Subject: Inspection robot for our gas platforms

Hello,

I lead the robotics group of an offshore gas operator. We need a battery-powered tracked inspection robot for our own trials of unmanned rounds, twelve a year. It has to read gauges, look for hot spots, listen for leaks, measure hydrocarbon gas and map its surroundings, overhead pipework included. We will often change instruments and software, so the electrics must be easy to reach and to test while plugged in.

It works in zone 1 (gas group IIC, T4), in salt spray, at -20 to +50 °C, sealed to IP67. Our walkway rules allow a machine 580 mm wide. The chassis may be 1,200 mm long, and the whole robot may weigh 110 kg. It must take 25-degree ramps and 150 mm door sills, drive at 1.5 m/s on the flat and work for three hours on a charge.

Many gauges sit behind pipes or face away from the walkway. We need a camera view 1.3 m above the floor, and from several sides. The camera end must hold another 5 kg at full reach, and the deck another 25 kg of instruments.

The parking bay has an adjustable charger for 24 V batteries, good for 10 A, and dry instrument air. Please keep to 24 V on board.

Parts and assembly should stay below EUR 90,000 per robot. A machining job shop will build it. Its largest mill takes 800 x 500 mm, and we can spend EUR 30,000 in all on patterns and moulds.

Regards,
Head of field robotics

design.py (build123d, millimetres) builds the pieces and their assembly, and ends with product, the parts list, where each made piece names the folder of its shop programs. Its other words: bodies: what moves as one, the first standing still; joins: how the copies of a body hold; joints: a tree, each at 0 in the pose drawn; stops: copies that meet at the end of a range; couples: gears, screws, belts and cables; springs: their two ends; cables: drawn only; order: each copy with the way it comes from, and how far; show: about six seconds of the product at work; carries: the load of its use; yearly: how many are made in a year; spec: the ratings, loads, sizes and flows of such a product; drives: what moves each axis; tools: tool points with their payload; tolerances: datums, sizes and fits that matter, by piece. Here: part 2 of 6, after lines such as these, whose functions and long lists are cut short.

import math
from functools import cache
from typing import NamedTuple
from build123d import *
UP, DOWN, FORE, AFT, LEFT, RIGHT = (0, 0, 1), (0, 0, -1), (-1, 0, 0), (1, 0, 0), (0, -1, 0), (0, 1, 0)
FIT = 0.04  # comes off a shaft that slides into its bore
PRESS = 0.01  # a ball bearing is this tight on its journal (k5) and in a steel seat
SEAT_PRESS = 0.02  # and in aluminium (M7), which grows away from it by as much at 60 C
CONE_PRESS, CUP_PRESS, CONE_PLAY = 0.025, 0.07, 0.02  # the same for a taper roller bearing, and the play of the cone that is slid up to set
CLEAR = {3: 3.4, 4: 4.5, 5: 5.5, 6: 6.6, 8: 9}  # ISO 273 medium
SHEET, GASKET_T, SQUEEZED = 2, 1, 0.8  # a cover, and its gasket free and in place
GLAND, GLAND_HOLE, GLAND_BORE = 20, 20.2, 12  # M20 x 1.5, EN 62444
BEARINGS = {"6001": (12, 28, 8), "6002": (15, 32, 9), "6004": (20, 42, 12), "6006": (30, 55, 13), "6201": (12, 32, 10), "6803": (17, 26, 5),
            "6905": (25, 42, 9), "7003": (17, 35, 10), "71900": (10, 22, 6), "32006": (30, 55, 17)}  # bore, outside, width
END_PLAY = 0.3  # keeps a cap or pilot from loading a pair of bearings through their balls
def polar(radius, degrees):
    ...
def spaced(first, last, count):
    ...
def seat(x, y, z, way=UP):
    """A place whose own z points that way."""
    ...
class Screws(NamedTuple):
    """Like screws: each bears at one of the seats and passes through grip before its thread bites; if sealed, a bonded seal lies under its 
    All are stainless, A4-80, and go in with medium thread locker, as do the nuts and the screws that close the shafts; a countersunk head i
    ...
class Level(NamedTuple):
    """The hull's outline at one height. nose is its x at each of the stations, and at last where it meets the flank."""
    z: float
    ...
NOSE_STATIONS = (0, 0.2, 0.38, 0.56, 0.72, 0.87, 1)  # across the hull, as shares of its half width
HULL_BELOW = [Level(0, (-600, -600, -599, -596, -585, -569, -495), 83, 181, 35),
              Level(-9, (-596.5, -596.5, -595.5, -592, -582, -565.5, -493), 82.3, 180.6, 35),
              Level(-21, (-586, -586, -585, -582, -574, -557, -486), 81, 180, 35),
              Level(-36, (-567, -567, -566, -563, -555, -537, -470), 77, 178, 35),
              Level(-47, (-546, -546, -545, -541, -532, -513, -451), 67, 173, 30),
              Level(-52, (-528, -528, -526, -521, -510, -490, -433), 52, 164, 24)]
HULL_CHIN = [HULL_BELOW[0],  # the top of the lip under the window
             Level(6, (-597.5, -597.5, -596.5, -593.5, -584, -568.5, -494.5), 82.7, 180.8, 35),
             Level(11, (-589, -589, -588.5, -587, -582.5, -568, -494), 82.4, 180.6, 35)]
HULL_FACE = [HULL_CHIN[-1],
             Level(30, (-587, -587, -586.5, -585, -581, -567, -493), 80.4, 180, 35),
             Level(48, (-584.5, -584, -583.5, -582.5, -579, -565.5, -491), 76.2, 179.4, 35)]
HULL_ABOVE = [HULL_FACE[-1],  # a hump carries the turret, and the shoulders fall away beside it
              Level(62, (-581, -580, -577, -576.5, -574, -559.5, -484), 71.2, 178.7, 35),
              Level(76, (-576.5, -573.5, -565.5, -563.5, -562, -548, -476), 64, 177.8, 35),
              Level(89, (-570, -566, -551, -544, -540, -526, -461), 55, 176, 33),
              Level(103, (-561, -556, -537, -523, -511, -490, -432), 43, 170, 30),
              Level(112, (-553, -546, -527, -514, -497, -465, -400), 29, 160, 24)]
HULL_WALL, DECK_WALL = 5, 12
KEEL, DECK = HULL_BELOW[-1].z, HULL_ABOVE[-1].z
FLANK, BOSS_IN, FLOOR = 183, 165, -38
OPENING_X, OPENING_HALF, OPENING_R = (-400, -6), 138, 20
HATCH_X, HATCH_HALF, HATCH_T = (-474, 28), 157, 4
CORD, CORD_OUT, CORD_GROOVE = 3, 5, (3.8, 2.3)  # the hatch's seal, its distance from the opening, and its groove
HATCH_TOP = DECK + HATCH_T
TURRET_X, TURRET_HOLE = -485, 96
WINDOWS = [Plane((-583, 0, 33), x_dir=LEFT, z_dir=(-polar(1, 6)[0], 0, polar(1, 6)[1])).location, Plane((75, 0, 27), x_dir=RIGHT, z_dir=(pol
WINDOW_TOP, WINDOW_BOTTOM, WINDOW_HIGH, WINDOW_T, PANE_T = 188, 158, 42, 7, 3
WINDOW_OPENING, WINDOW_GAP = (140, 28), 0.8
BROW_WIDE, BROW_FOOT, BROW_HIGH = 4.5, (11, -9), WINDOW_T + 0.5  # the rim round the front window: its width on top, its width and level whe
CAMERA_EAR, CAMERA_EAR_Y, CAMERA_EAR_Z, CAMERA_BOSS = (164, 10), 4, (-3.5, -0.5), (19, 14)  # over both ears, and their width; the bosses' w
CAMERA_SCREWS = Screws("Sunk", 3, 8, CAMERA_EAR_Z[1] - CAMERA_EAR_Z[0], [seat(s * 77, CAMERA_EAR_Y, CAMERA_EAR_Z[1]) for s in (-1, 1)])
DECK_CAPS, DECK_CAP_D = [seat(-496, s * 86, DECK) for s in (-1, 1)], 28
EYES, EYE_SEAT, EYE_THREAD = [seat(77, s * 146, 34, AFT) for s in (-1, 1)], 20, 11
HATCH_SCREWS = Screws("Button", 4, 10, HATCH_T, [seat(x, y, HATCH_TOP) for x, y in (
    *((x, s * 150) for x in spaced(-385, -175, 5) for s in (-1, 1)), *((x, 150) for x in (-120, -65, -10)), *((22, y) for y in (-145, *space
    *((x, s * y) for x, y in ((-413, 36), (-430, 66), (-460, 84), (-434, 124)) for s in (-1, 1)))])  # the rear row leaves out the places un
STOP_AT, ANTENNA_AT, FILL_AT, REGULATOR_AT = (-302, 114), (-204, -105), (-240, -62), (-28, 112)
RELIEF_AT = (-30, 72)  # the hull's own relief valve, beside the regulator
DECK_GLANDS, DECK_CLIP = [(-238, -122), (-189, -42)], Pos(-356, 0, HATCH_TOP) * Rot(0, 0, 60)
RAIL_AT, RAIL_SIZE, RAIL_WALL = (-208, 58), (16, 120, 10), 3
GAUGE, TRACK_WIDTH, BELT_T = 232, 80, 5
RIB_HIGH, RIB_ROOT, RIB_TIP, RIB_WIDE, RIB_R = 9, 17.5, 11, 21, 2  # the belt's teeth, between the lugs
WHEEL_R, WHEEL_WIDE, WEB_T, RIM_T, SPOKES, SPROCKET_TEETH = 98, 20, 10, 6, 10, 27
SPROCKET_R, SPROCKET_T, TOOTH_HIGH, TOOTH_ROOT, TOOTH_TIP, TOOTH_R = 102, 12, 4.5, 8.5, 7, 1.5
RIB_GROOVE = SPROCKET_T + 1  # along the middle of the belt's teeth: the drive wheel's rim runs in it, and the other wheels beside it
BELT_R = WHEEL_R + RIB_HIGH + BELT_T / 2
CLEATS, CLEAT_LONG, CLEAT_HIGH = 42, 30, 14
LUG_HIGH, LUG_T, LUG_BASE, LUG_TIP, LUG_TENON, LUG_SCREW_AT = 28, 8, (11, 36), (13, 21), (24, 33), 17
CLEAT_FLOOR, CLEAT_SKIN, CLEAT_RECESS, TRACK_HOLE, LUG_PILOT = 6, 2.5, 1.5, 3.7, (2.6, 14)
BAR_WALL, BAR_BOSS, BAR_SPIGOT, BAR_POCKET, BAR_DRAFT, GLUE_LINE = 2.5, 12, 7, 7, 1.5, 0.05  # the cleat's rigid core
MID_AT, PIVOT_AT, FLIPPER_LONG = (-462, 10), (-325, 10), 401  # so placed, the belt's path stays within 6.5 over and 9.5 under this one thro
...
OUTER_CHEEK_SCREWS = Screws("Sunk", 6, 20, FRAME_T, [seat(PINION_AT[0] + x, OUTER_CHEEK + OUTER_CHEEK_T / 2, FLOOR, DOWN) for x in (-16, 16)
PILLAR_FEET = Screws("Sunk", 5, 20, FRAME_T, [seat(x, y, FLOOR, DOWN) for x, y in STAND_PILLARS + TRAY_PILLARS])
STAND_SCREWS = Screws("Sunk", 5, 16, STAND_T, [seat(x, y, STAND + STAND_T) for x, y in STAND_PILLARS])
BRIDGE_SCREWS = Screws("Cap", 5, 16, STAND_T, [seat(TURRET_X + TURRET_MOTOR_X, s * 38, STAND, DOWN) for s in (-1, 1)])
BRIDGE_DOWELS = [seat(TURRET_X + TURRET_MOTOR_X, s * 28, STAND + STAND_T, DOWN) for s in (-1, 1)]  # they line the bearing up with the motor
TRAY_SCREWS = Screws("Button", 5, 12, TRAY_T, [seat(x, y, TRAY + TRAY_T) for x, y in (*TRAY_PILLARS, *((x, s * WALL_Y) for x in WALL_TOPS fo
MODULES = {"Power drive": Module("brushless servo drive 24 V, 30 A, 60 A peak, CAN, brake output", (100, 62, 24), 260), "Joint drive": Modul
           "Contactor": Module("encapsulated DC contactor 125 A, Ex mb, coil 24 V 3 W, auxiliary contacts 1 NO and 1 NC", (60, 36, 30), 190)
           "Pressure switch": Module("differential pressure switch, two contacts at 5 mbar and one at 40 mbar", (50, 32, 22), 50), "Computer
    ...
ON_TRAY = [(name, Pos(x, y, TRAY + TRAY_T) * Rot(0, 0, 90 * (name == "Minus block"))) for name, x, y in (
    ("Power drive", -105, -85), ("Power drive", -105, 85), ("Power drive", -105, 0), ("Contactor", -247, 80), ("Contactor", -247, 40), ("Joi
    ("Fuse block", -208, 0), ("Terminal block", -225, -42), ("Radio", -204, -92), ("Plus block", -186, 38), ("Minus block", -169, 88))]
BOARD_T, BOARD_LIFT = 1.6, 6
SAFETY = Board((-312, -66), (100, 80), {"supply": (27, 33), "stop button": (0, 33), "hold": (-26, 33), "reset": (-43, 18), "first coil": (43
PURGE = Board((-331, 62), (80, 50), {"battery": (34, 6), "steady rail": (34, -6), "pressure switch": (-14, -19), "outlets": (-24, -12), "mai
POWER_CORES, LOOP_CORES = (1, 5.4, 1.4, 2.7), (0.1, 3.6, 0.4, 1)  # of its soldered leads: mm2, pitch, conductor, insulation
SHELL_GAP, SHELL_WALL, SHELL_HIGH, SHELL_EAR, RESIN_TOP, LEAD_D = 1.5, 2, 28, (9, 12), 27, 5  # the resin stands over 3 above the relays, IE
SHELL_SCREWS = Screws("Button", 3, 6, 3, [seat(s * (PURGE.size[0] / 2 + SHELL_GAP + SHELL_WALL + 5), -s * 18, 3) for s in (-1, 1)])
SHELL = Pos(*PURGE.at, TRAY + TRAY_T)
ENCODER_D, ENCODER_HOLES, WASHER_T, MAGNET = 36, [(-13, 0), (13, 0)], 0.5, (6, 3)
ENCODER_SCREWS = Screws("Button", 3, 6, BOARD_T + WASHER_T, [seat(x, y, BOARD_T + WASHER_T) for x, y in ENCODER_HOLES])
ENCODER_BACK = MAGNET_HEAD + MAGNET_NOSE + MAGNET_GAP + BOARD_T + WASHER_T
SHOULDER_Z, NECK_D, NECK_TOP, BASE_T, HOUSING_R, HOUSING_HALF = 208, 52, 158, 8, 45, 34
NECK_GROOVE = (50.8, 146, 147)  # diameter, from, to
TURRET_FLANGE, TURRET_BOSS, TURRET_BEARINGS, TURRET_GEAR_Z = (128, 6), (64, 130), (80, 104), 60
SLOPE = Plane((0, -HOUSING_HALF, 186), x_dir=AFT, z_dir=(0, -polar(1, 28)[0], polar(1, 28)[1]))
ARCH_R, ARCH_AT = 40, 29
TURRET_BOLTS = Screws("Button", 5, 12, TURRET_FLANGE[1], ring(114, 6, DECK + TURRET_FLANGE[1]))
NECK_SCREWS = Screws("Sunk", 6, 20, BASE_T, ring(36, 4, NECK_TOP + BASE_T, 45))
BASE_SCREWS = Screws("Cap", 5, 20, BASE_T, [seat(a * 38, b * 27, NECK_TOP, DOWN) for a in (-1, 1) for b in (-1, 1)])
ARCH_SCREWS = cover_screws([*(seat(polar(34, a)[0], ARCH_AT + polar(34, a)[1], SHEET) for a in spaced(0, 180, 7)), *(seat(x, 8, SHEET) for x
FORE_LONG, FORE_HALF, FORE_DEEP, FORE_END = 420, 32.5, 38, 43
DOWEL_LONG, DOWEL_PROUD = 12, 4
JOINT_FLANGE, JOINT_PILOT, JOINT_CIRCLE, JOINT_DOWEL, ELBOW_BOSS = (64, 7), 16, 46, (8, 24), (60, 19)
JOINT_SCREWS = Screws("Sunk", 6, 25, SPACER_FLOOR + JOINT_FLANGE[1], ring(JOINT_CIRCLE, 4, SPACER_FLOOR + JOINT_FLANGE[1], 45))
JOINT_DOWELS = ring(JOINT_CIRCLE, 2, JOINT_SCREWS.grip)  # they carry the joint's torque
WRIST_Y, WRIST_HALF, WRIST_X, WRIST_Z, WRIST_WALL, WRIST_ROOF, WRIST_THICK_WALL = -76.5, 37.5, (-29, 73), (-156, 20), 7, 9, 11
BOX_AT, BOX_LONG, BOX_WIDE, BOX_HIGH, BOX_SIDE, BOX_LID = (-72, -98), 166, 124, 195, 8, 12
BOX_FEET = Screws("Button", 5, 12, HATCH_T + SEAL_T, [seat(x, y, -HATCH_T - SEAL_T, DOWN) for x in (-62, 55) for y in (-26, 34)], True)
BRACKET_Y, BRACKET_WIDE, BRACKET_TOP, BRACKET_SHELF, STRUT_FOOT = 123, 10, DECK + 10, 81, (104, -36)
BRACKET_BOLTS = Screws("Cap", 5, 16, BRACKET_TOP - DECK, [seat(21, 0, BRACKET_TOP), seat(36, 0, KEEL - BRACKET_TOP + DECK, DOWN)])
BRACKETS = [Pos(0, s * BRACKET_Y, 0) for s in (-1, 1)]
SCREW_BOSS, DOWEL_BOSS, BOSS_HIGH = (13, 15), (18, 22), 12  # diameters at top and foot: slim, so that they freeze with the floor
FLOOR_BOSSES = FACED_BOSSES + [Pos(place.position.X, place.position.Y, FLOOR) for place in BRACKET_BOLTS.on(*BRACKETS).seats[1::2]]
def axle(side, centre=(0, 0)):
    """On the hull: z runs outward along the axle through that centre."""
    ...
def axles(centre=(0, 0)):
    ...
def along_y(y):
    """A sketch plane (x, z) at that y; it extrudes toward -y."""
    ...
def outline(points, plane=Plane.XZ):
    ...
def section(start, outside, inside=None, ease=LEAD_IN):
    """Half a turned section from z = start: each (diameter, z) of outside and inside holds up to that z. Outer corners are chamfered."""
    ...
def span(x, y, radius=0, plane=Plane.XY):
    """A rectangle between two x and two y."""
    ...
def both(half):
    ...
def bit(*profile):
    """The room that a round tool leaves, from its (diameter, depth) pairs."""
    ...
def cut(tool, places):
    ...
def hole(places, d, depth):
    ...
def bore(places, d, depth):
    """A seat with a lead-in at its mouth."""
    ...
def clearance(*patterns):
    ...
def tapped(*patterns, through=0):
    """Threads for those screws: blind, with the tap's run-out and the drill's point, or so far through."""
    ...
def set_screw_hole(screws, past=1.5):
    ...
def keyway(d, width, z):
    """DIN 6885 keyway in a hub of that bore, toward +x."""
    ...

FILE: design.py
def keyway_top(d, width):
    return d / 2 + 0.4 * width + 0.3


def motor_socket(mouth, d, deep, key):
    """A bore that a motor's shaft plugs into, with an open slot toward +x for its key."""
    bore([mouth], d, deep)
    extrude(key_outline(key, 2 * (deep - 2), seat(d / 2 - 1, 0, mouth.position.Z, AFT)), 10, mode=Mode.SUBTRACT)


def reamed(places, d, depth):
    cut(bit((d, 0), (d, depth), (0, depth + 0.3 * d)), places)


def dowel_holes(face):
    d, long = JOINT_DOWEL
    reamed([face * place for place in JOINT_DOWELS], d, long + 2)


def key_place(d, width, z):
    """The floor of a DIN 6885 keyseat toward +x, at its middle."""
    return seat(d / 2 - 0.6 * width, 0, z, AFT)


def key_outline(width, length, place=Location()):
    with BuildSketch(Plane(place)) as sketch:
        SlotOverall(length, width, rotation=90)
    return sketch.sketch


def hexagon(across, plane=Plane.XY):
    with BuildSketch(plane) as sketch:
        RegularPolygon(across / 2, 6, major_radius=False)
    return sketch.sketch


def teeth(gear, z):
    """Involute teeth of 20 degrees, one of them toward +x."""
    base, root, tip = gear.radius * math.cos(math.radians(20)), gear.radius - 1.25 * gear.module, gear.tip / 2

    def half(r):
        involute = lambda angle: math.tan(angle) - angle
        return math.degrees(math.pi / 2 / gear.teeth - gear.backlash / 2 / gear.radius + involute(math.radians(20)) - involute(math.acos(min(base / r, 1))))

    with BuildSketch(Plane.XY.offset(z)) as sketch:
        with BuildLine():
            for middle in spaced(0, 360, gear.teeth + 1)[:-1]:
                for s in (-1, 1):
                    ThreePointArc(*(polar(r, middle + s * half(r)) for r in (root, gear.radius, tip)))
                ThreePointArc(*(polar(tip, middle + s * half(tip)) for s in (-1, 0, 1)))
                ThreePointArc(*(polar(root, middle + a) for a in spaced(half(root), 360 / gear.teeth - half(root), 3)))
        make_face()
    return sketch.sketch


def journal(number):
    return BEARINGS[number][0] + PRESS


def bearing_seat(number, tight=SEAT_PRESS):
    return BEARINGS[number][1] - tight


def inner_ring(number):
    """The diameter up to which a shoulder bears on a bearing's inner ring only."""
    d, outside, _ = BEARINGS[number]
    return math.floor(d + 0.32 * (outside - d))


# ---------------------------------------------------------------- hull


def hull_level(level):
    side = [(x, share * level.half) for x, share in zip(level.nose, NOSE_STATIONS)]
    with BuildSketch(Plane.XY.offset(level.z)) as sketch:
        with BuildLine():
            nose = Spline(*((x, -y) for x, y in side[:0:-1]), *side, tangents=(FORE, AFT), tangent_scalars=(1, 1))
            FilletPolyline(nose @ 1, (level.tail, level.half), (level.tail, -level.half), nose @ 0, radius=level.tail_r)
        make_face()
    return sketch.sketch


@cache
def hull_skin():
    with BuildPart() as skin:
        for levels in (HULL_BELOW, HULL_CHIN, HULL_FACE, HULL_ABOVE):
            loft([hull_level(level) for level in levels])
        foot, sunk = BROW_FOOT
        loft([window_outline(-foot, WINDOWS[0] * Pos(0, 0, sunk)), window_outline(-BROW_WIDE, WINDOWS[0] * Pos(0, 0, BROW_HIGH))])
    return skin.part


def flank_outline(y):
    """The raised faces that carry the axles, and the rib that backs the side plate."""
    with BuildSketch(along_y(y)) as pad:
        add(span((MID_AT[0], 0), both(7)))
        Circle(DRIVE_FLANGE / 2 - 1)
        with Locations(PIVOT_AT):
            RectangleRounded(FLIPPER_FLANGE + 4, FLIPPER_FLANGE + 4, 10)
        with Locations(MID_AT):
            Circle(MID_FLANGE / 2 + 2)
    return pad.sketch


@cache
def hull_room():
    """The hollow of the hull, less the bosses that stand in it."""
    def inside(level, z, slope):
        return hull_level(Level(z, tuple(x + HULL_WALL * slope for x in level.nose), level.tail - HULL_WALL * min(slope, 1.2), level.half - HULL_WALL, level.tail_r - HULL_WALL))

    with BuildPart() as room:
        loft([inside(level, z, slope) for level, z, slope in zip(HULL_BELOW, (0, -9, -20, -34, -43, KEEL + HULL_WALL), (1.4, 1.2, 1.1, 1.1, 1, 0.6))])
        loft([inside(HULL_CHIN[0], 0, 1.4), inside(HULL_CHIN[-1], 9, 1.1)])
        loft([inside(level, z, 1.1) for level, z in zip(HULL_FACE, (9, 30, 47))])
        loft([inside(level, z, 1.1) for level, z in zip(HULL_ABOVE, (47, 60, 73, 86, DECK - DECK_WALL))])
        for centre, d, face in (((0, 0), DRIVE_FLANGE + 2, BOSS_IN), (PIVOT_AT, FLIPPER_FLANGE + 22, BOSS_IN), (MID_AT, MID_FLANGE, BOSS_IN + 2)):
            cut(bit((d + 20, -FLANK), (d, -face)), axles(centre))
        for (top, foot), places in ((SCREW_BOSS, FLOOR_BOSSES), (DOWEL_BOSS, FRAME_DOWELS)):
            cut(bit((top, 0), (foot, BOSS_HIGH)), places)
        cut(bit((36, -4), (20, 21)), EYES)
        for window in WINDOWS:
            extrude(span(both(WINDOW_TOP / 2 + 6), (-25, 33), 10, Plane(window).offset(-5)), 12, mode=Mode.SUBTRACT)
        for place in CAMERA_SCREWS.on(*WINDOWS).seats:
            extrude(span(both(CAMERA_BOSS[0] / 2), both(CAMERA_BOSS[0] / 2), 3, Plane(place)), -CAMERA_BOSS[1], mode=Mode.SUBTRACT)
    return room.part


def window_outline(inset=0.0, place=Location()):
    with BuildSketch(Plane(place)) as sketch:
        with BuildLine():
            Polyline((-WINDOW_TOP / 2, WINDOW_HIGH / 2 - 3), (-WINDOW_BOTTOM / 2, -WINDOW_HIGH / 2), (WINDOW_BOTTOM / 2, -WINDOW_HIGH / 2), (WINDOW_TOP / 2, WINDOW_HIGH / 2 - 3))
            ThreePointArc((WINDOW_TOP / 2, WINDOW_HIGH / 2 - 3), (0, WINDOW_HIGH / 2 + 5), (-WINDOW_TOP / 2, WINDOW_HIGH / 2 - 3))
        make_face()
        fillet(sketch.vertices(), 8)
        if inset:
            offset(amount=-inset)
    return sketch.sketch


def camera_ears(play=0.0, place=Location()):
    long, wide = CAMERA_EAR
    with BuildSketch(Plane(place * Pos(0, CAMERA_EAR_Y, CAMERA_EAR_Z[0]))) as sketch:
        SlotOverall(long + 2 * play, wide + 2 * play)
    return sketch.sketch


def window_room(place):
    """The cast seat in which a window's frame is bedded in sealant, and the opening and the seats for the camera behind it."""
    with BuildPart() as room:
        extrude(window_outline(-WINDOW_GAP, place), 12)
        extrude(span(both(WINDOW_OPENING[0] / 2), both(WINDOW_OPENING[1] / 2), 6, Plane(place)), -CAMERA_BOSS[1] - 2)
        extrude(camera_ears(WINDOW_GAP, place), -CAMERA_EAR_Z[0])
    return room.part


def hatch_opening(z):
    return span(OPENING_X, both(OPENING_HALF), OPENING_R, Plane.XY.offset(z))


def cord_line(grow=0.0):
    out = CORD_OUT + grow
    return span((OPENING_X[0] - out, OPENING_X[1] + out), both(OPENING_HALF + out), OPENING_R + out)


def make_hull():
    with BuildPart() as hull:
        add(hull_skin())
        extrude(flank_outline(FLANK), 2 * FLANK)
        add(hull_room(), mode=Mode.SUBTRACT)
        extrude(hatch_opening(DECK), -DECK_WALL - 1, mode=Mode.SUBTRACT)
        with BuildSketch(Plane.XY.offset(DECK)):
            add(cord_line(CORD_GROOVE[0] / 2))
            add(cord_line(-CORD_GROOVE[0] / 2), mode=Mode.SUBTRACT)
        extrude(amount=-CORD_GROOVE[1], mode=Mode.SUBTRACT)
        bore([seat(TURRET_X, 0, DECK)], TURRET_HOLE, DECK_WALL + 1)
        for centre, d in (((0, 0), DRIVE_SPIGOT), (PIVOT_AT, FLIPPER_SPIGOT)):
            bore([place * Pos(0, 0, FLANK) for place in axles(centre)], d, FLANK - BOSS_IN + 1)
        hole([place * Pos(0, 0, FLANK) for place in axles(MID_AT)], *MID_PILOT)
        for window in WINDOWS:
            add(window_room(window), mode=Mode.SUBTRACT)
        hole([eye * Pos(0, 0, 10) for eye in EYES], EYE_SEAT, 10)
        hole(DECK_CAPS, DECK_CAP_D - 6, DECK_WALL + 1)
        tapped(HATCH_SCREWS, TURRET_BOLTS.on(Pos(TURRET_X, 0, 0)), FRAME_SCREWS, BATTERY_SCREWS, WALL_SCREWS.on(*WALLS), BRACKET_BOLTS.on(*BRACKETS), CAMERA_SCREWS.on(*WINDOWS))
        reamed(FRAME_DOWELS, FRAME_DOWEL[0], FRAME_DOWEL_SUNK + 1)
        tapped(DRIVE_BOLTS.on(*axles()), FLIPPER_BOLTS.on(*axles(PIVOT_AT)), MID_BOLTS.on(*axles(MID_AT)), Screws("Cap", 8, EYE_THREAD, 0, EYES))
    return hull.part


def hatch_outline(z):
    with BuildSketch(Plane.XY.offset(z)) as sketch:
        add(span(HATCH_X, both(HATCH_HALF)))
        fillet(sketch.vertices().group_by(Axis.X)[0], 78)
        fillet(sketch.vertices().group_by(Axis.X)[-1], 16)
        with Locations((TURRET_X, 0)):
            Circle(TURRET_FLANGE[0] / 2 + 3, mode=Mode.SUBTRACT)
        fillet(sketch.vertices().group_by(Axis.X)[0].sort_by(lambda v: abs(v.Y))[:2], 8)
    return sketch.sketch


def make_hatch():
    with BuildPart() as hatch:
        extrude(hatch_outline(HATCH_TOP), -HATCH_T)
        clearance(HATCH_SCREWS, BOX_FEET.on(Pos(*BOX_AT, HATCH_TOP)))
        hole([seat(*STOP_AT, HATCH_TOP)], 22.3, HATCH_T)  # IEC 60947-5-1 panel hole
        hole([seat(*spot, HATCH_TOP) for spot in (ANTENNA_AT, FILL_AT, REGULATOR_AT, RELIEF_AT, *DECK_GLANDS)], GLAND_HOLE, HATCH_T)
        for y in both(BRACKET_Y):
            extrude(span((14, HATCH_X[1]), (y - BRACKET_WIDE / 2 - 1, y + BRACKET_WIDE / 2 + 1), plane=Plane.XY.offset(DECK)), HATCH_T, mode=Mode.SUBTRACT)
    return hatch.part


def make_window_frame():
    with BuildPart() as frame:
        extrude(window_outline(), WINDOW_T)
        extrude(window_outline(3.8), PANE_T, mode=Mode.SUBTRACT)
        with BuildSketch() as lights:
            Polygon((-20, -14), (20, -14), (31, 17), (-31, 17), align=None)
            Polygon((30, -14), (70, -14), (80, 12), (40, 15), align=None)
            Polygon((-30, -14), (-40, 15), (-80, 12), (-70, -14), align=None)
            fillet(lights.vertices(), 3.5)
        extrude(amount=WINDOW_T, mode=Mode.SUBTRACT)
    return frame.part


def make_stop_collar():
    with BuildPart() as collar:
        revolve(section(0, [(48, 27)], [(22.3, 2), (42, 27)]), Axis.Z)
    return collar.part


def make_deck_rail():
    wide, long, high = RAIL_SIZE
    with BuildPart() as rail:
        extrude(span(both(wide / 2), both(long / 2)), high)
        extrude(span(both(wide / 2 - RAIL_WALL), both(long / 2), plane=Plane.XY.offset(RAIL_WALL)), high, mode=Mode.SUBTRACT)
    return rail.part


# ---------------------------------------------------------------- inner frame

FLIPPER_DRIVE = axle(1, PINION_AT) * Pos(0, 0, MOTOR_CHEEK)
TURRET_DRIVE = Pos(TURRET_X + TURRET_MOTOR_X, 0, STAND)
TURRET_ENCODER = Pos(TURRET_X, 0, TURRET_GEAR_Z - ENCODER_BACK)


def make_frame_plate():
    with BuildPart() as plate:
        with BuildSketch(Plane.XY.offset(FLOOR)) as sketch:
            add(span(FRAME_X, both(FRAME_HALF), 8))
            add(span((PIVOT_AT[0] - 44, PIVOT_AT[0] + 35), (GEAR_Y[0] - 4, GEAR_Y[1] + 3), 5), mode=Mode.SUBTRACT)
            add(span((-360, -240), (-100, 50), 15), mode=Mode.SUBTRACT)
            with Locations((TURRET_X + TURRET_MOTOR_X, 0)):
                Circle(TURRET_MOTOR.d / 2 + 1, mode=Mode.SUBTRACT)
        extrude(amount=FRAME_T)
        clearance(FRAME_SCREWS, MOTOR_CHEEK_SCREWS, OUTER_CHEEK_SCREWS, PILLAR_FEET)
        hole([place * Pos(0, 0, FRAME_T) for place in FRAME_DOWELS], FRAME_DOWEL[0], FRAME_T)
    return plate.part


def cheek_outline(y, half):
    with BuildSketch(along_y(y)) as sketch:
        add(span((PINION_AT[0] - half, PINION_AT[0] + half), (FRAME_TOP, PINION_AT[1])))
        with Locations(PINION_AT):
            Circle(half)
    return sketch.sketch


def make_motor_cheek():
    with BuildPart() as cheek:
        extrude(cheek_outline(MOTOR_CHEEK + CHEEK_T, 42), CHEEK_T)
        bore([FLIPPER_DRIVE * Rot(180, 0, 0)], FLIPPER_MOTOR.pilot[0], CHEEK_T)
        clearance(FLIPPER_MOTOR.screws.on(FLIPPER_DRIVE))
        tapped(MOTOR_CHEEK_SCREWS)
    return cheek.part


def make_outer_cheek():
    _, outside, wide = BEARINGS["6004"]
    mouth = axle(1, PINION_AT) * seat(0, 0, OUTER_CHEEK, DOWN)
    with BuildPart() as cheek:
        extrude(cheek_outline(OUTER_CHEEK + OUTER_CHEEK_T, 25), OUTER_CHEEK_T)
        bore([mouth], bearing_seat("6004"), wide)
        hole([mouth], outside - 4, OUTER_CHEEK_T)
        tapped(OUTER_CHEEK_SCREWS)
    return cheek.part


def pillar(long):
    with BuildPart() as post:
        revolve(section(0, [(PILLAR_D, long)]), Axis.Z)
        tapped(Screws("Sunk", 5, 11, 0, [seat(0, 0, 0, DOWN), seat(0, 0, long)]))
    return post.part


def make_stand_pillar():
    return pillar(STAND - FRAME_TOP)


def make_tray_pillar():
    return pillar(TRAY - FRAME_TOP)

def make_turret_stand():
    with BuildPart() as stand:
        with BuildSketch(Plane.XY.offset(STAND)) as sketch:
            add(span((TURRET_X + 28, TURRET_X + 90), both(45), 8))
            add(span((TURRET_X - 21, TURRET_X + 40), both(21), 8))
            fillet(sketch.vertices().filter_by(lambda v: abs(v.X - TURRET_X - 28) < 0.1 and abs(v.Y) < 22), 7)
        extrude(amount=STAND_T)
        bore([TURRET_DRIVE * Rot(180, 0, 0)], TURRET_MOTOR.pilot[0], STAND_T)
        clearance(STAND_SCREWS, BRIDGE_SCREWS, TURRET_MOTOR.screws.on(TURRET_DRIVE))
        tapped(ENCODER_SCREWS.on(TURRET_ENCODER), through=STAND_T)
        hole([place * Rot(180, 0, 0) for place in BRIDGE_DOWELS], BRIDGE_DOWEL, STAND_T)
    return stand.part


def make_pinion_bridge():
    """Carries the end of the turret motor's shaft. The pinion runs between two bearings, and the gearhead's takes a third of the tooth force."""
    (under, top), foot = BRIDGE_Z, STAND + STAND_T
    plane = Plane.YZ.offset(TURRET_DRIVE.position.X)
    with BuildPart() as bridge:
        with BuildSketch(plane) as arch:
            add(span(both(BRIDGE_HALF), (foot, top)))
            fillet(arch.vertices().group_by(Axis.Y)[-1], 16)
            add(span(both(BRIDGE_SPAN), (STAND - 10, under), 4.5), mode=Mode.SUBTRACT)
        extrude(amount=BRIDGE_WIDE / 2, both=True)
        bore([seat(TURRET_DRIVE.position.X, 0, top)], NEEDLE_BEARING_OD - NEEDLE_PRESS, top - under)
        tapped(BRIDGE_SCREWS)
        reamed(BRIDGE_DOWELS, BRIDGE_DOWEL, DOWEL_LONG - DOWEL_PROUD + 1)
    return bridge.part


def make_tray():
    with BuildPart() as tray:
        extrude(span(TRAY_X, TRAY_Y, 10, Plane.XY.offset(TRAY)), TRAY_T)
        extrude(span(*BATTERY_SOCKETS, 4, Plane.XY.offset(TRAY)), TRAY_T, mode=Mode.SUBTRACT)
        clearance(TRAY_SCREWS)
        hole([seat(*TRAY_HOLE, TRAY + TRAY_T)], GROMMET_HOLE, TRAY_T)
        tapped(SAFETY.screws, SHELL_SCREWS.on(SHELL), *(MODULES[name].screws.on(place) for name, place in ON_TRAY), through=TRAY_T)
    return tray.part


def make_tray_wall():
    ear = FLOOR + WALL_SCREWS.grip
    with BuildPart() as wall:
        with BuildSketch(along_y(WALL_T / 2)) as sketch:
            add(span(WALL_X, (FLOOR, TRAY)))
            add(span((WALL_X[0] - WALL_EAR, WALL_X[1] + WALL_EAR), (FLOOR, ear)))
            fillet(sketch.vertices().filter_by(lambda v: abs(v.Y - ear) < 0.01 and WALL_X[0] - 1 < v.X < WALL_X[1] + 1), 4.5)
        extrude(amount=WALL_T)
        clearance(WALL_SCREWS)
        tapped(TRAY_SCREWS._replace(seats=[seat(x, 0, TRAY + TRAY_T) for x in WALL_TOPS]))
    return wall.part


def bare_board(layout):
    with BuildPart() as board:
        extrude(span(both(layout.size[0] / 2), both(layout.size[1] / 2)), BOARD_T)
        hole([seat(x, y, BOARD_T) for x, y in layout.holes], 3.2, BOARD_T)
    return board.part


def make_safety_board():
    return bare_board(SAFETY)


def make_purge_board():
    _, pitch, bare, _ = POWER_CORES
    with BuildPart() as board:
        add(bare_board(PURGE))
        hole([Pos(*PURGE.plugs[name], BOARD_T) * Pos(0, y) for name in ("battery", "steady rail") for y in both(pitch / 2)], bare + 0.2, BOARD_T)
    return board.part


def shell_outline(grow, z):
    return span(*(both(side / 2 + grow) for side in PURGE.size), grow + 0.5, Plane.XY.offset(z))


def make_potting_shell():
    """The purge board is live before the purge, and so is cast in resin (Ex mb). It rests in this shell on four pins."""
    long, wide = SHELL_EAR
    with BuildPart() as shell:
        extrude(shell_outline(SHELL_GAP + SHELL_WALL, 0), SHELL_HIGH)
        with BuildSketch():
            with Locations(*((place.position.X, place.position.Y) for place in SHELL_SCREWS.seats)):
                RectangleRounded(long + SHELL_WALL, wide, 1)
        extrude(amount=SHELL_SCREWS.grip)
        extrude(shell_outline(SHELL_GAP, SHELL_WALL), SHELL_HIGH, mode=Mode.SUBTRACT)
        with Locations(*((x, y, BOARD_LIFT) for x, y in PURGE.holes)):
            add(bit((2.8, -BOARD_T), (2.8, 0), (6, 0), (6, BOARD_LIFT)))
        clearance(SHELL_SCREWS)
    return shell.part


def make_potting():
    with BuildPart() as resin:
        extrude(shell_outline(SHELL_GAP, SHELL_WALL), RESIN_TOP - SHELL_WALL)
        extrude(span(*(both(side / 2) for side in PURGE.size), plane=Plane.XY.offset(BOARD_LIFT)), BOARD_T, mode=Mode.SUBTRACT)
        add(make_potting_shell(), mode=Mode.SUBTRACT)
        hole([seat(x, y, RESIN_TOP) for x, y in PURGE.plugs.values()], LEAD_D, RESIN_TOP - BOARD_LIFT - BOARD_T)  # the room of the leads that it is poured round
    return resin.part


def make_encoder_board():
    with BuildPart() as board:
        Cylinder(ENCODER_D / 2, BOARD_T, align=(Align.CENTER, Align.CENTER, Align.MIN))
        hole([seat(x, y, BOARD_T) for x, y in ENCODER_HOLES], 3.2, BOARD_T)
    return board.part


def cross_hole(z, d):
    hole([seat(0, d / 2 + 1, z, RIGHT)], PIN_D, d + 2)


def make_cross_tube():
    with BuildPart() as tube:
        revolve(section(-TUBE_HALF, [(TUBE_D - FIT, -GEAR_Y[0]), (TUBE_D, GEAR_Y[0]), (TUBE_D - FIT, TUBE_HALF)], [(30, -GEAR_Y[0]), (TUBE_BORE, GEAR_Y[0]), (30, TUBE_HALF)]), Axis.Z)
        for z in both(PIN_AT):
            cross_hole(z, TUBE_D)
    return tube.part


def make_flipper_gear():
    with BuildPart() as gear:
        extrude(teeth(FLIPPER_GEAR, GEAR_Y[0]), GEAR_Y[1] - GEAR_Y[0])
        revolve(section(GEAR_Y[1] - 2, [(58, PIN_AT + 11)]), Axis.Z)
        bore([seat(0, 0, PIN_AT + 11)], TUBE_D, 50)
        cross_hole(PIN_AT, 58)
    return gear.part


def make_flipper_pinion():
    with BuildPart() as pinion:
        extrude(teeth(FLIPPER_PINION, GEAR_Y[0] - 1), OUTER_CHEEK - GEAR_Y[0])
        bore([seat(0, 0, GEAR_Y[0] - 1, DOWN)], FLIPPER_MOTOR.shaft[0], 30)
        keyway(FLIPPER_MOTOR.shaft[0], PINION_KEYWAY, (GEAR_Y[0] - 1, OUTER_CHEEK))
    return pinion.part


# ---------------------------------------------------------------- track drive and wheels


def make_side_plate():
    with BuildPart() as plate:
        with BuildSketch() as sketch:
            Polygon((-367, -30), (-343, -76), (-128, -76), (-80, -47), (0, -47), (0, 26), (-278, 26), (-286, 46), (-367, 46), align=None)
            Circle(DRIVE_FLANGE / 2)
            fillet(sketch.vertices().filter_by(lambda v: v.X < -30), 9)
        extrude(amount=PLATE_OUT - FLANK)
        top = PLATE_OUT - FLANK
        hole([seat(0, 0, top)], DRIVE_SPIGOT + 0.4, top)
        hole([seat(*PIVOT_AT, top)], FLIPPER_SPIGOT + 0.4, top)
        bore([seat(*spot, top) for spot in ROAD_AT], 14, top)
        clearance(DRIVE_BOLTS.on(Pos(0, 0, top - FLANGE_OUT)), FLIPPER_BOLTS.on(Pos(*PIVOT_AT, top - FLANGE_OUT)))
    return plate.part


def o_ring_groove(d, z):
    """The steps of a spigot that seals in a bore of d with a cord of 2, centred at z."""
    return [(d - FIT, z - 1.4), (d - 3.2, z + 1.4)]


def make_drive_cartridge():
    with BuildPart() as cartridge:
        revolve(section(MOTOR_FACE, [*o_ring_groove(DRIVE_SPIGOT, FLANK - 6), (DRIVE_SPIGOT - FIT, PLATE_OUT), (DRIVE_FLANGE, FLANGE_OUT), (49, DRIVE_NOSE)], [(bearing_seat("6905"), DRIVE_NOSE - 10), (36, DRIVE_NOSE - 7), (40, DRIVE_NOSE)]), Axis.Z)
        clearance(DRIVE_BOLTS, TRACK_MOTOR.screws.on(Pos(0, 0, MOTOR_FACE)))
    return cartridge.part


DRIVE_BEARINGS = MOTOR_FACE + TRACK_MOTOR.pilot[1] + END_PLAY, DRIVE_NOSE - 10 - BEARINGS["6905"][2]
MOTOR_KEY, STAR_KEY = key_place(16, 5, MOTOR_FACE - 16), key_place(20, 6, (STAR_IN + STAR_OUT) / 2)
DRIVE_THREAD = STAR_OUT + 3, STAR_OUT + 17


def make_drive_shaft():
    with BuildPart() as shaft:
        revolve(section(MOTOR_FACE - TRACK_SOCKET + 1, [(16 - FIT / 2, DRIVE_BEARINGS[0]), (journal("6905"), DRIVE_BEARINGS[0] + 9), (30, DRIVE_BEARINGS[1]), (journal("6905"), STAR_IN), (20 - FIT / 2, STAR_OUT - 1), (9.4, DRIVE_THREAD[0]), (12, DRIVE_THREAD[1])]), Axis.Z)
        extrude(key_outline(5 - PRESS, 32, MOTOR_KEY), 5, mode=Mode.SUBTRACT)
        extrude(key_outline(6 - PRESS, 22, STAR_KEY), 6, mode=Mode.SUBTRACT)
    return shaft.part


def make_star_hub():
    with BuildPart() as hub:
        revolve(section(STAR_IN, [(STAR_SLEEVE - FIT, STAR_OUT - 2)]), Axis.Z)
        with BuildSketch(Plane.XY.offset(STAR_OUT - STAR_T)) as star:
            Circle(STAR_CORE)
            with PolarLocations(STAR_CIRCLE / 2 - STAR_LOBE / 2, 5):
                SlotOverall(2 * STAR_LOBE, STAR_LOBE)
            fillet(star.vertices().filter_by(lambda v: abs(math.hypot(v.X, v.Y) - STAR_CORE) < 0.01), 5)
        extrude(amount=STAR_T)
        bore([seat(0, 0, STAR_IN, DOWN)], 20, STAR_OUT - STAR_IN)
        keyway(20, 6, (STAR_IN, STAR_OUT))
        clearance(STAR_SCREWS)
    return hub.part


def spoke_openings(long, short, start):
    """Between the forked spokes lie long openings, and short ones in the forks; each is given by the centres of its corners on one side."""
    with BuildSketch(Plane.XY.offset(GAUGE)) as sketch:
        for corners, angle in ((long, start), (short, start + 180 / SPOKES)):
            with PolarLocations(0, SPOKES, start_angle=angle):
                Polygon(*((x, -y) for x, y in corners if y), *corners[::-1], align=None)
        offset(amount=3.5)
    return sketch.sketch


def make_drive_wheel():
    tip = SPROCKET_R + TOOTH_HIGH
    with BuildPart() as disc:
        with BuildSketch(Plane.XY.offset(GAUGE)) as rim:
            Circle(SPROCKET_R)
            with PolarLocations(SPROCKET_R, SPROCKET_TEETH):
                Polygon((-1, -TOOTH_ROOT / 2), (TOOTH_HIGH, -TOOTH_TIP / 2), (TOOTH_HIGH, TOOTH_TIP / 2), (-1, TOOTH_ROOT / 2), align=None)
            fillet(rim.vertices().filter_by(lambda corner: math.hypot(corner.X, corner.Y) > tip), TOOTH_R)
            fillet(rim.vertices().filter_by(lambda corner: math.hypot(corner.X, corner.Y) < SPROCKET_R + 0.1), RIB_R + 0.2)
        extrude(amount=SPROCKET_T / 2, both=True)
        extrude(spoke_openings([(45, 1), (74, 10.5), (91, 4)], [(80, 0), (92, 7.5)], 180 / SPOKES), SPROCKET_T, both=True, mode=Mode.SUBTRACT)
        bore([seat(0, 0, GAUGE + SPROCKET_T / 2)], STAR_SLEEVE, SPROCKET_T)
        tapped(STAR_SCREWS, through=SPROCKET_T)
    return disc.part


def make_idler_wheel():
    with BuildPart() as disc:
        with BuildSketch(Plane.XY.offset(GAUGE)):
            Circle(WHEEL_R)
        extrude(amount=WHEEL_WIDE / 2, both=True)
        hole([seat(0, 0, GAUGE + s * WHEEL_WIDE / 2, (0, 0, s)) for s in (-1, 1)], 2 * (WHEEL_R - RIM_T), (WHEEL_WIDE - WEB_T) / 2)
        extrude(spoke_openings([(46, 0), (67, 8), (85, 1.5)], [(74, 0), (85, 6.5)], 0), WEB_T, both=True, mode=Mode.SUBTRACT)
        bore([seat(0, 0, GAUGE + WEB_T / 2)], HUB_BARREL, WEB_T)
        clearance(HUB_SCREWS)
    return disc.part


def make_idler_hub():
    _, outside, wide = BEARINGS["6002"]
    with BuildPart() as hub:
        revolve(section(HUB_IN, [(HUB_BARREL - FIT, HUB_OUT - HUB_T), (HUB_D, HUB_OUT)], [(bearing_seat("6002"), HUB_IN + wide), (outside - 4, HUB_OUT - wide - END_PLAY), (bearing_seat("6002"), HUB_OUT)], 1), Axis.Z)
        clearance(HUB_SCREWS)
    return hub.part


def make_idler_spacer():
    """Stands between the two inner rings, which the cap clamps through it."""
    d, outside, wide = BEARINGS["6002"]
    with BuildPart() as spacer:
        revolve(section(HUB_IN + wide, [(inner_ring("6002"), GAUGE - 1.5), (outside - 4.4, GAUGE + 1.5), (inner_ring("6002"), HUB_OUT - wide)], [(d + 0.5, HUB_OUT - wide)], 0.3), Axis.Z)
    return spacer.part


def make_hub_ring():
    with BuildPart() as disc:
        revolve(section(HUB_IN, [(HUB_D, HUB_IN + HUB_T)], [(HUB_BARREL, HUB_IN + HUB_T)], 1), Axis.Z)
        tapped(HUB_SCREWS, through=HUB_T)
    return disc.part


def make_mid_axle():
    with BuildPart() as stub:
        revolve(section(FLANK - MID_PILOT[1] + 1, [(MID_PILOT[0] - FIT, FLANK), (MID_FLANGE, PLATE_OUT), (26, HUB_IN - 3), (inner_ring("6002"), HUB_IN), (journal("6002"), HUB_OUT - END_PLAY)]), Axis.Z)
        clearance(MID_BOLTS)
        tapped(IDLER_SCREW)
    return stub.part


FRONT_CAP = Pos(0, 0, 2 * GAUGE) * Rot(180, 0, 0)


def make_front_axle():
    with BuildPart() as stub:
        revolve(section(HUB_IN + END_PLAY, [(journal("6002"), HUB_OUT), (inner_ring("6002"), BLOCK_IN), (15 - FIT, BLOCK_IN + 11.5)]), Axis.Z)
        tapped(IDLER_SCREW.on(FRONT_CAP), AXLE_SCREW)
    return stub.part


def make_axle_cap():
    with BuildPart() as cap:
        revolve(section(0, [(20, CAP_T)], [(CLEAR[6], CAP_T)]), Axis.Z)
    return cap.part


ROAD_BEARING = GAUGE - BEARINGS["6201"][2] / 2, GAUGE + BEARINGS["6201"][2] / 2


def make_road_wheel():
    with BuildPart() as roller:  # its lip runs between the bearing and the cap, so that it stays on when warmth loosens its seat
        revolve(section(GAUGE - WHEEL_WIDE / 2, [(2 * ROAD_R, GAUGE + WHEEL_WIDE / 2)], [(bearing_seat("6201", 0.09), ROAD_BEARING[1]), (24, ROAD_BEARING[1] + 2), (29, GAUGE + WHEEL_WIDE / 2)], 1.5), Axis.Z)
    return roller.part


def make_road_axle():
    with BuildPart() as stub:
        revolve(section(FLANK + 1, [(14 - FIT, PLATE_OUT), (24, ROAD_BEARING[0] - 8), (inner_ring("6201"), ROAD_BEARING[0]), (journal("6201"), ROAD_BEARING[1])]), Axis.Z)
        tapped(ROAD_SCREW, ROAD_BOLT)
    return stub.part


def make_road_cap():
    with BuildPart() as cap:
        revolve(section(ROAD_BEARING[1], [(inner_ring("6201"), ROAD_BEARING[1] + 2.5), (28, GAUGE + WHEEL_WIDE / 2)], [(CLEAR[5], GAUGE + WHEEL_WIDE / 2)]), Axis.Z)
    return cap.part


def make_roller_axle():
    with BuildPart() as stub:
        revolve(section(ROAD_BEARING[0], [(journal("6201"), ROAD_BEARING[1]), (inner_ring("6201"), HUB_OUT)]), Axis.Z)
        hole([seat(0, 0, HUB_OUT)], 5, HUB_OUT - ROAD_BEARING[0])
    return stub.part


def belt_runs():
    """For the rear, middle and front wheel: its centre, the outward directions at which the belt meets and leaves it, and the straight that follows."""
    centres = [Vector(0, 0), Vector(*MID_AT), Vector(*FRONT_AT)]
    runs = [b - a for a, b in zip(centres, centres[1:] + centres[:1])]
    outward = [math.degrees(math.atan2(run.Y, run.X)) - 90 for run in runs]
    return [(centre, outward[k - 1], outward[k - 1] + (outward[k] - outward[k - 1]) % 360, runs[k].length) for k, centre in enumerate(centres)]


@cache
def belt_stations():
    """A place on the belt's middle line for each pair of lugs; its x points outward."""
    length, places = sum(math.radians(leaves - meets) * BELT_R + straight for _, meets, leaves, straight in belt_runs()), []
    for s in spaced(0, length, 2 * CLEATS + 1)[:-1]:
        for centre, meets, leaves, straight in belt_runs():
            wrap = math.radians(leaves - meets) * BELT_R
            if s <= wrap + straight:
                places.append(Pos(centre) * Rot(0, 0, meets + math.degrees(min(s, wrap) / BELT_R)) * Pos(BELT_R, max(s - wrap, 0)))
                break
            s -= wrap + straight
    return places


def belt_outline(radius):
    with BuildSketch() as sketch:
        Polygon((0, 0), MID_AT, FRONT_AT, align=None)
        offset(amount=radius)
    return sketch.sketch


def rib_outline(high):
    root, tip, wide = -BELT_T / 2, -BELT_T / 2 - high, RIB_ROOT - (RIB_ROOT - RIB_TIP) * high / RIB_HIGH
    with BuildSketch() as sketch:
        Polygon((0, -RIB_ROOT / 2), (0, RIB_ROOT / 2), (root, RIB_ROOT / 2), (tip, wide / 2), (tip, -wide / 2), (root, -RIB_ROOT / 2), align=None)
        fillet(sketch.vertices().group_by(Axis.X)[0], RIB_R)
    return sketch.sketch


LUG_PLACES = [Plane((-BELT_T / 2, 0, 0), x_dir=(0, 0, s), z_dir=(0, s, 0)).location for s in (-1, 1)]
CLEAT_PLACE = seat(BELT_T / 2, 0, 0, AFT)


def punches(d):
    with BuildPart() as pair:
        extrude(span(LUG_TENON, (-1, BELT_T + 1)), LUG_T / 2, both=True)
        with Locations(seat(LUG_SCREW_AT, BELT_T / 2, 0, RIGHT)):
            Cylinder(d / 2, BELT_T + 2)
    return pair.part


def make_track():
    """The bought belt, punched for each lug's tenon and screw, and for the spigots of the cleats' bars."""
    stations = belt_stations()
    with BuildPart() as belt:
        with BuildSketch():
            add(belt_outline(BELT_R + BELT_T / 2))
            add(belt_outline(BELT_R - BELT_T / 2), mode=Mode.SUBTRACT)
        extrude(amount=TRACK_WIDTH / 2, both=True)
        for high, (start, end) in ((RIB_HIGH, (-RIB_WIDE, -RIB_GROOVE)), (WHEEL_R + RIB_HIGH - SPROCKET_R, both(RIB_GROOVE)), (RIB_HIGH, (RIB_GROOVE, RIB_WIDE))):
            with BuildSketch(Plane.XY.offset(start / 2)):
                with Locations(*stations):
                    add(rib_outline(high))
            extrude(amount=(end - start) / 2)
        for first, d in enumerate((BAR_SPIGOT, TRACK_HOLE)):
            cut(punches(d), [station * place for station in stations[first::2] for place in LUG_PLACES])
    return belt.part


def make_track_lug():
    """x runs outward from the belt's middle, and y = 0 is its inner face. The tenon stands in the belt and takes the side load."""
    near, far = LUG_TENON[0] + 0.1, LUG_TENON[1] - 0.1
    with BuildPart() as lug:
        with BuildSketch():
            Polygon((LUG_BASE[0], 0), (LUG_TIP[0], -LUG_HIGH), (LUG_TIP[1], -LUG_HIGH), (LUG_BASE[1], 0), (far, 0), (far, BELT_T - 0.3), (near, BELT_T - 0.3), (near, 0), align=None)
        extrude(amount=LUG_T / 2, both=True)
        reamed([seat(LUG_SCREW_AT, 0, 0, RIGHT)], *LUG_PILOT)
    return lug.part


def cleat_form(half, inset=0.0):
    """A cleat's half round, so far inside its tread; z = 0 lies on the belt."""
    radius = CLEAT_LONG / 2
    with BuildPart() as form:
        with BuildSketch(Plane.XZ):
            with Locations((0, CLEAT_HIGH - radius)):
                Circle(radius - inset)
            add(span(both(CLEAT_LONG), (-CLEAT_LONG, 0)), mode=Mode.SUBTRACT)
        extrude(amount=half, both=True)
    return form.part


def drafted(d, high):
    """A round core or boss that is d across at z = 0, and narrows to that height."""
    return bit(*sorted(((d, 0), (d - 2 * abs(high) * math.tan(math.radians(BAR_DRAFT)), -high)), key=lambda step: step[1]))


BAR_HALF, BAR_SCREWS = TRACK_WIDTH / 2 - CLEAT_RECESS, [Pos(0, y) for y in both(LUG_SCREW_AT)]


def make_cleat_bar():
    """The cleat's core. Its spigots stand in the belt and bear on two lugs, so that the screws clamp no rubber and carry no shear."""
    with BuildPart() as hollows:
        for y in ((BAR_WALL - BAR_HALF, -LUG_SCREW_AT - BAR_WALL / 2), both(LUG_SCREW_AT - BAR_WALL / 2), (LUG_SCREW_AT + BAR_WALL / 2, BAR_HALF - BAR_WALL)):
            extrude(span(both(CLEAT_LONG), y), CLEAT_HIGH, taper=BAR_DRAFT)
        add(cleat_form(BAR_HALF, CLEAT_SKIN + BAR_WALL), mode=Mode.INTERSECT)
        cut(drafted(BAR_BOSS + 1, -CLEAT_HIGH), [place * Pos(0, 0, CLEAT_HIGH) for place in BAR_SCREWS])
    with BuildPart() as bar:
        add(cleat_form(BAR_HALF, CLEAT_SKIN))
        extrude(span(both(CLEAT_LONG), both(BAR_HALF)), CLEAT_HIGH, taper=BAR_DRAFT, mode=Mode.INTERSECT)
        add(hollows.part, mode=Mode.SUBTRACT)
        with Locations(*BAR_SCREWS):
            add(drafted(BAR_SPIGOT, -BELT_T))
        tops = [place * Pos(0, 0, CLEAT_HIGH) for place in BAR_SCREWS]
        cut(drafted(BAR_POCKET + 0.3, CLEAT_FLOOR - CLEAT_HIGH), tops)
        hole(tops, TRACK_HOLE, CLEAT_HIGH + BELT_T)
    return bar.part


def make_track_cleat():
    """The tread. It is bonded over its bar, and two plugs fill the pockets above the screws."""
    with BuildPart() as cleat:
        add(cleat_form(TRACK_WIDTH / 2))
        add(cleat_form(TRACK_WIDTH, CLEAT_SKIN - GLUE_LINE), mode=Mode.SUBTRACT)
        with Locations(*(place * Pos(0, 0, CLEAT_HIGH - CLEAT_SKIN / 2) for place in BAR_SCREWS)):
            add(drafted(BAR_POCKET, -3.5))
    return cleat.part


# ---------------------------------------------------------------- flipper: x runs from the pivot to the front wheel

FLIPPER_BEARING = FLANGE_OUT - 3
FLIPPER_SEAL = FLIPPER_BEARING + BEARINGS["6006"][2] + 2


def make_flipper_cartridge():
    with BuildPart() as cartridge:
        revolve(section(MOTOR_FACE + 2, [*o_ring_groove(FLIPPER_SPIGOT, FLANK - 6), (FLIPPER_SPIGOT - FIT, PLATE_OUT + 2), (FLIPPER_NOSE, FLIPPER_SEAL + 7)]), Axis.Z)
        extrude(span(both(FLIPPER_FLANGE / 2), both(FLIPPER_FLANGE / 2), 7, Plane.XY.offset(PLATE_OUT)), FLANGE_OUT - PLATE_OUT)
        bore([seat(0, 0, FLIPPER_SEAL + 7)], bearing_seat("6006"), FLIPPER_SEAL + 7 - FLIPPER_BEARING + FLIPPER_SHIM[2])
        hole([seat(0, 0, FLIPPER_BEARING)], 40, FLIPPER_BEARING - MOTOR_FACE)
        clearance(FLIPPER_BOLTS)
    return cartridge.part


def spline_outline(play=0.0):
    """Round teeth and round gaps."""
    step = 180 / SPLINE_TEETH
    with BuildSketch(Plane.XY.offset(BEAM_FLOOR)) as sketch:
        with BuildLine():
            for k in range(2 * SPLINE_TEETH):
                ThreePointArc(polar(SPLINE_D / 2 - play, (k - 0.5) * step), polar(SPLINE_D / 2 - play + 1.3 * (-1) ** k, k * step), polar(SPLINE_D / 2 - play, (k + 0.5) * step))
        make_face()
    return sketch.sketch


def make_flipper_shaft():
    groove = BEAM_IN - (COLLAR_LONG + COLLAR_GROOVE[1]) / 2
    with BuildPart() as shaft:
        revolve(section(90, [(30 - FIT, FLIPPER_BEARING - 2), (journal("6006"), FLIPPER_SEAL - 2), (35 - FIT, groove), (COLLAR_GROOVE[0], groove + COLLAR_GROOVE[1]), (35 - FIT, BEAM_FLOOR + 2)]), Axis.Z)
        extrude(spline_outline(0.1), LEVER_T)
        cross_hole(PIN_AT, 30)
    return shaft.part


def lever_outline(play=0.0):
    with BuildSketch(Plane.XY.offset(BEAM_FLOOR)) as sketch:
        add(span((0, LEVER_LONG + play), both(LEVER_WIDE / 2 + play), 8 + play))
        Circle(LEVER_D / 2 + play)
        fillet(sketch.vertices().filter_by(lambda v: v.X < LEVER_D / 2 and abs(v.Y) > 1), 10 - play)
    return sketch.sketch


def make_lever():
    with BuildPart() as lever:
        extrude(lever_outline(), LEVER_T)
        extrude(spline_outline(), LEVER_T, mode=Mode.SUBTRACT)
        tapped(LEVER_SCREWS)
    return lever.part


def make_flipper_beam():
    with BuildPart() as beam:
        with BuildSketch(Plane.XY.offset(BEAM_IN)) as sketch:
            add(span((0, BEAM_LONG), both(BEAM_DEEP / 2)))
            Circle(BEAM_DEEP / 2 + 2)
            fillet(sketch.vertices().filter_by(lambda v: v.X < 50 and abs(v.Y) > 1), 40)
            fillet(sketch.vertices().group_by(Axis.X)[-1], 2)
        extrude(amount=BEAM_OUT - BEAM_IN)
        extrude(lever_outline(0.05), BEAM_OUT - BEAM_FLOOR, mode=Mode.SUBTRACT)
        for x in ((52, ROD_BUMP - 6), (ROD_BUMP, BEAM_LONG + 20)):  # the rib between them stops the guide rods
            extrude(span(x, both(BLOCK_WIDE / 2 + 0.1), 9, Plane.XY.offset(BEAM_IN)), BEAM_FLOOR - BEAM_IN - 4, mode=Mode.SUBTRACT)
        extrude(span((LEVER_LONG + 6, BEAM_LONG + 20), both(BLOCK_WIDE / 2 + 0.1), 9, Plane.XY.offset(BEAM_IN)), BEAM_FLOOR - BEAM_IN, mode=Mode.SUBTRACT)
        bore([seat(0, 0, BEAM_FLOOR)], 35, BEAM_FLOOR - BEAM_IN)
        clearance(LEVER_SCREWS, BLOCK_SCREWS.on(*(Pos(x, 0, 0) for x in BLOCKS_AT)))
    return beam.part


def make_flipper_collar():
    with BuildPart() as collar:
        revolve(section(BEAM_IN - COLLAR_LONG, [(50, BEAM_IN)], [(35, BEAM_IN)]), Axis.Z)
        set_screw_hole(COLLAR_SCREW)
    return collar.part


def make_guide_block():
    with BuildPart() as block:
        extrude(span((0, BLOCK_LONG), both(BLOCK_WIDE / 2), 2, Plane.XY.offset(BLOCK_IN)), BEAM_FLOOR - BLOCK_IN)
        bore([seat(BLOCK_LONG, y, ROD_Z, AFT) for y in both(ROD_Y)], ROD_BUSH[0], BLOCK_LONG)
        tapped(BLOCK_SCREWS, BRACKET_SCREWS)
    return block.part


def make_guide_rod():
    long = CARRIER_AT + ROD_SUNK - ROD_FROM
    with BuildPart() as rod:
        revolve(section(0, [(ROD_D - FIT / 2, long)]), Axis.Z)
        tapped(Screws("Button", 5, 11, 0, [seat(0, 0, 0, DOWN), seat(0, 0, long)]))
    return rod.part


def make_track_spring():
    with BuildPart() as spring:
        revolve(section(0, [(SPRING_D, SPRING_FITTED)], [(SPRING_D - 2 * SPRING_WIRE, SPRING_FITTED)], 0), Axis.Z)
    return spring.part

def make_carrier():
    with BuildPart() as carrier:
        with BuildSketch(Plane.XY.offset(BLOCK_IN)) as sketch:
            add(span((CARRIER_AT, CARRIER_AT + CARRIER_LONG), both(ROD_Y + 11), 2))
        extrude(amount=20)
        extrude(span((CARRIER_AT, CARRIER_AT + CARRIER_STEP[0]), both(BEAM_DEEP), plane=Plane.XY.offset(BLOCK_IN + 20)), -CARRIER_STEP[1], mode=Mode.SUBTRACT)
        bore([seat(FLIPPER_LONG, 0, BLOCK_IN, DOWN)], 15, 12)
        bore([seat(CARRIER_AT, y, ROD_Z, FORE) for y in both(ROD_Y)], ROD_D, ROD_SUNK)
        clearance(AXLE_SCREW.on(Pos(FLIPPER_LONG, 0, 0)), ROD_SCREWS)
        tapped(STOP_BOLT)
    return carrier.part


def make_roller_bracket():
    corner, tip = (ROLLER_AT[1] + beyond for beyond in BRACKET_END)
    with BuildPart() as bracket:
        with BuildSketch(Plane.XY.offset(HUB_OUT)) as sketch:
            with BuildLine():
                Polyline((20, corner), (20, -BLOCK_WIDE / 2), (-20, -BLOCK_WIDE / 2), (-20, corner))
                ThreePointArc((-20, corner), (0, tip), (20, corner))
            make_face()
            fillet(sketch.vertices(), 3)
        extrude(amount=BRACKET_T)
        clearance(BRACKET_SCREWS.on(Pos(BLOCKS_AT[1] - ROLLER_AT[0], 0, 0)), ROLLER_SCREW.on(Pos(0, ROLLER_AT[1], 0)))
    return bracket.part


# ---------------------------------------------------------------- turret

TURRET_SEAL = TURRET_BEARINGS[1] + BEARINGS["32006"][2] + 1.5
TURRET_KEY = key_place(20, 6, TURRET_GEAR_Z + 10)
SHOULDER_FACE = seat(0, HOUSING_HALF, SHOULDER_Z, RIGHT)
FOREARM_FACE = seat(0, FORE_HALF, 0, RIGHT)
WRIST_FACE = seat(0, WRIST_HALF, 0, RIGHT)


def make_turret_flange():
    _, outside, wide = BEARINGS["32006"]
    with BuildPart() as flange:
        revolve(section(TURRET_BEARINGS[0], [(68, DECK - 11), *o_ring_groove(TURRET_HOLE, DECK - 6), (TURRET_HOLE - FIT, DECK), (TURRET_FLANGE[0], DECK + TURRET_FLANGE[1]), TURRET_BOSS],
                        [(bearing_seat("32006", CUP_PRESS), TURRET_BEARINGS[0] + wide), (outside - 6, TURRET_BEARINGS[1]), (bearing_seat("32006", CUP_PRESS), TURRET_BOSS[1])], 1), Axis.Z)
        clearance(TURRET_BOLTS)
    return flange.part


def make_turret_shaft():
    d, _, wide = BEARINGS["32006"]
    with BuildPart() as shaft:  # the lower cone slides, and the end screw sets the pair's preload through the gear
        revolve(section(TURRET_GEAR_Z + 0.5, [(20 - FIT / 2, TURRET_BEARINGS[0] + 0.5), (d - CONE_PLAY, TURRET_BEARINGS[0] + wide), (d + CONE_PRESS, TURRET_SEAL - 1.5), (38, TURRET_BOSS[1] + 1),
                                              (NECK_D, NECK_GROOVE[1]), NECK_GROOVE[::2], (NECK_D, NECK_TOP), (18 - FIT, NECK_TOP + 4)]), Axis.Z)
        extrude(key_outline(6 - PRESS, 18, TURRET_KEY), 6, mode=Mode.SUBTRACT)
        tapped(NECK_SCREWS, Screws("Cap", 8, 14, 0, [seat(0, 0, TURRET_GEAR_Z, DOWN)]))
    return shaft.part


def make_turret_gear():
    with BuildPart() as gear:
        extrude(teeth(TURRET_GEAR, TURRET_GEAR_Z), 16)
        revolve(section(TURRET_GEAR_Z + 14, [(inner_ring("32006"), TURRET_BEARINGS[0])]), Axis.Z)
        bore([seat(0, 0, TURRET_BEARINGS[0])], 20, 21)
        keyway(20, 6, (TURRET_GEAR_Z, TURRET_BEARINGS[0]))
    return gear.part


def make_turret_pinion():
    with BuildPart() as pinion:
        extrude(teeth(TURRET_PINION, TURRET_GEAR_Z - 1), 18)
        bore([seat(0, 0, TURRET_GEAR_Z - 1, DOWN)], TURRET_MOTOR.shaft[0], 18)
        keyway(TURRET_MOTOR.shaft[0], 4, (TURRET_GEAR_Z - 1, TURRET_GEAR_Z + 17))
    return pinion.part


def make_turret_base():
    with BuildPart() as base:
        extrude(span(both(HOUSING_R), both(HOUSING_HALF), 3, Plane.XY.offset(NECK_TOP)), BASE_T)
        bore([seat(0, 0, NECK_TOP, DOWN)], 18, BASE_T)
        clearance(NECK_SCREWS, BASE_SCREWS)
    return base.part


def make_turret_housing():
    with BuildPart() as housing:
        with BuildSketch(along_y(HOUSING_HALF)):
            with BuildLine():
                sides = Polyline((-HOUSING_R, SHOULDER_Z), (-HOUSING_R, NECK_TOP + BASE_T), (HOUSING_R, NECK_TOP + BASE_T), (HOUSING_R, SHOULDER_Z))
                ThreePointArc(sides @ 1, (0, SHOULDER_Z + HOUSING_R), sides @ 0)
            make_face()
        extrude(amount=2 * HOUSING_HALF)
        split(bisect_by=SLOPE, keep=Keep.BOTTOM)
        hole([SLOPE.location * Pos(0, ARCH_AT + 8)], 44, 20)
        bore([SHOULDER_FACE], JOINT_PILOT, 5)
        dowel_holes(SHOULDER_FACE)
        extrude(span((8, 24), (172, 204), 4, Plane.YZ.offset(-HOUSING_R)), 1.5, mode=Mode.SUBTRACT)
        tapped(BASE_SCREWS, JOINT_SCREWS.on(SHOULDER_FACE), ARCH_SCREWS.on(SLOPE.location))
    return housing.part


def make_turret_cover():
    with BuildPart() as cover:
        with BuildSketch():
            add(span(both(ARCH_R), (2, ARCH_AT)))
            with Locations((0, ARCH_AT)):
                Circle(ARCH_R)
            add(span(both(ARCH_R), (-ARCH_R, 2)), mode=Mode.SUBTRACT)
        extrude(amount=SHEET)
        clearance(ARCH_SCREWS)
    return cover.part


# ---------------------------------------------------------------- worm joints


def worm_axis(joint):
    return Pos(-joint.centre, 0, 0)


def worm_motor(joint):
    return Pos(-joint.centre, 0, joint.motor_at) * Rot(180, 0, 0)


def worm_root(joint):
    return joint.worm_d - 2.5 * joint.module


def worm(joint):
    d, _, wide = BEARINGS[joint.worm_bearing]
    neck, tip, flank = min(inner_ring(joint.worm_bearing), worm_root(joint) - 0.2), joint.worm_d / 2 + joint.module, math.tan(math.radians(20))
    turns = math.ceil(joint.thread_half / joint.lead + 0.5)
    gap = [(r, s * (joint.lead / 4 + joint.backlash / 2 + (r - joint.worm_d / 2) * flank)) for r, s in ((worm_root(joint) / 2, -1), (tip + 0.2, -1), (tip + 0.2, 1), (worm_root(joint) / 2, 1))]
    with BuildPart() as groove:
        sweep(outline(gap), Edge.make_helix(joint.lead, joint.lead, joint.worm_d / 2), is_frenet=True)
    with BuildPart() as screw:
        revolve(section(-joint.end_at - wide, [(d + PRESS, -joint.end_at), (neck, -joint.thread_half), (2 * tip, joint.thread_half), (neck, joint.block_at), (d + PRESS, joint.block_at + wide), (d - FIT, joint.worm_end)], ease=0.4), Axis.Z)
        for k in range(-turns, turns):
            cut(groove.part, [Pos(0, 0, k * joint.lead)])
        motor_socket(seat(0, 0, joint.worm_end), *joint.socket)
    return screw.part
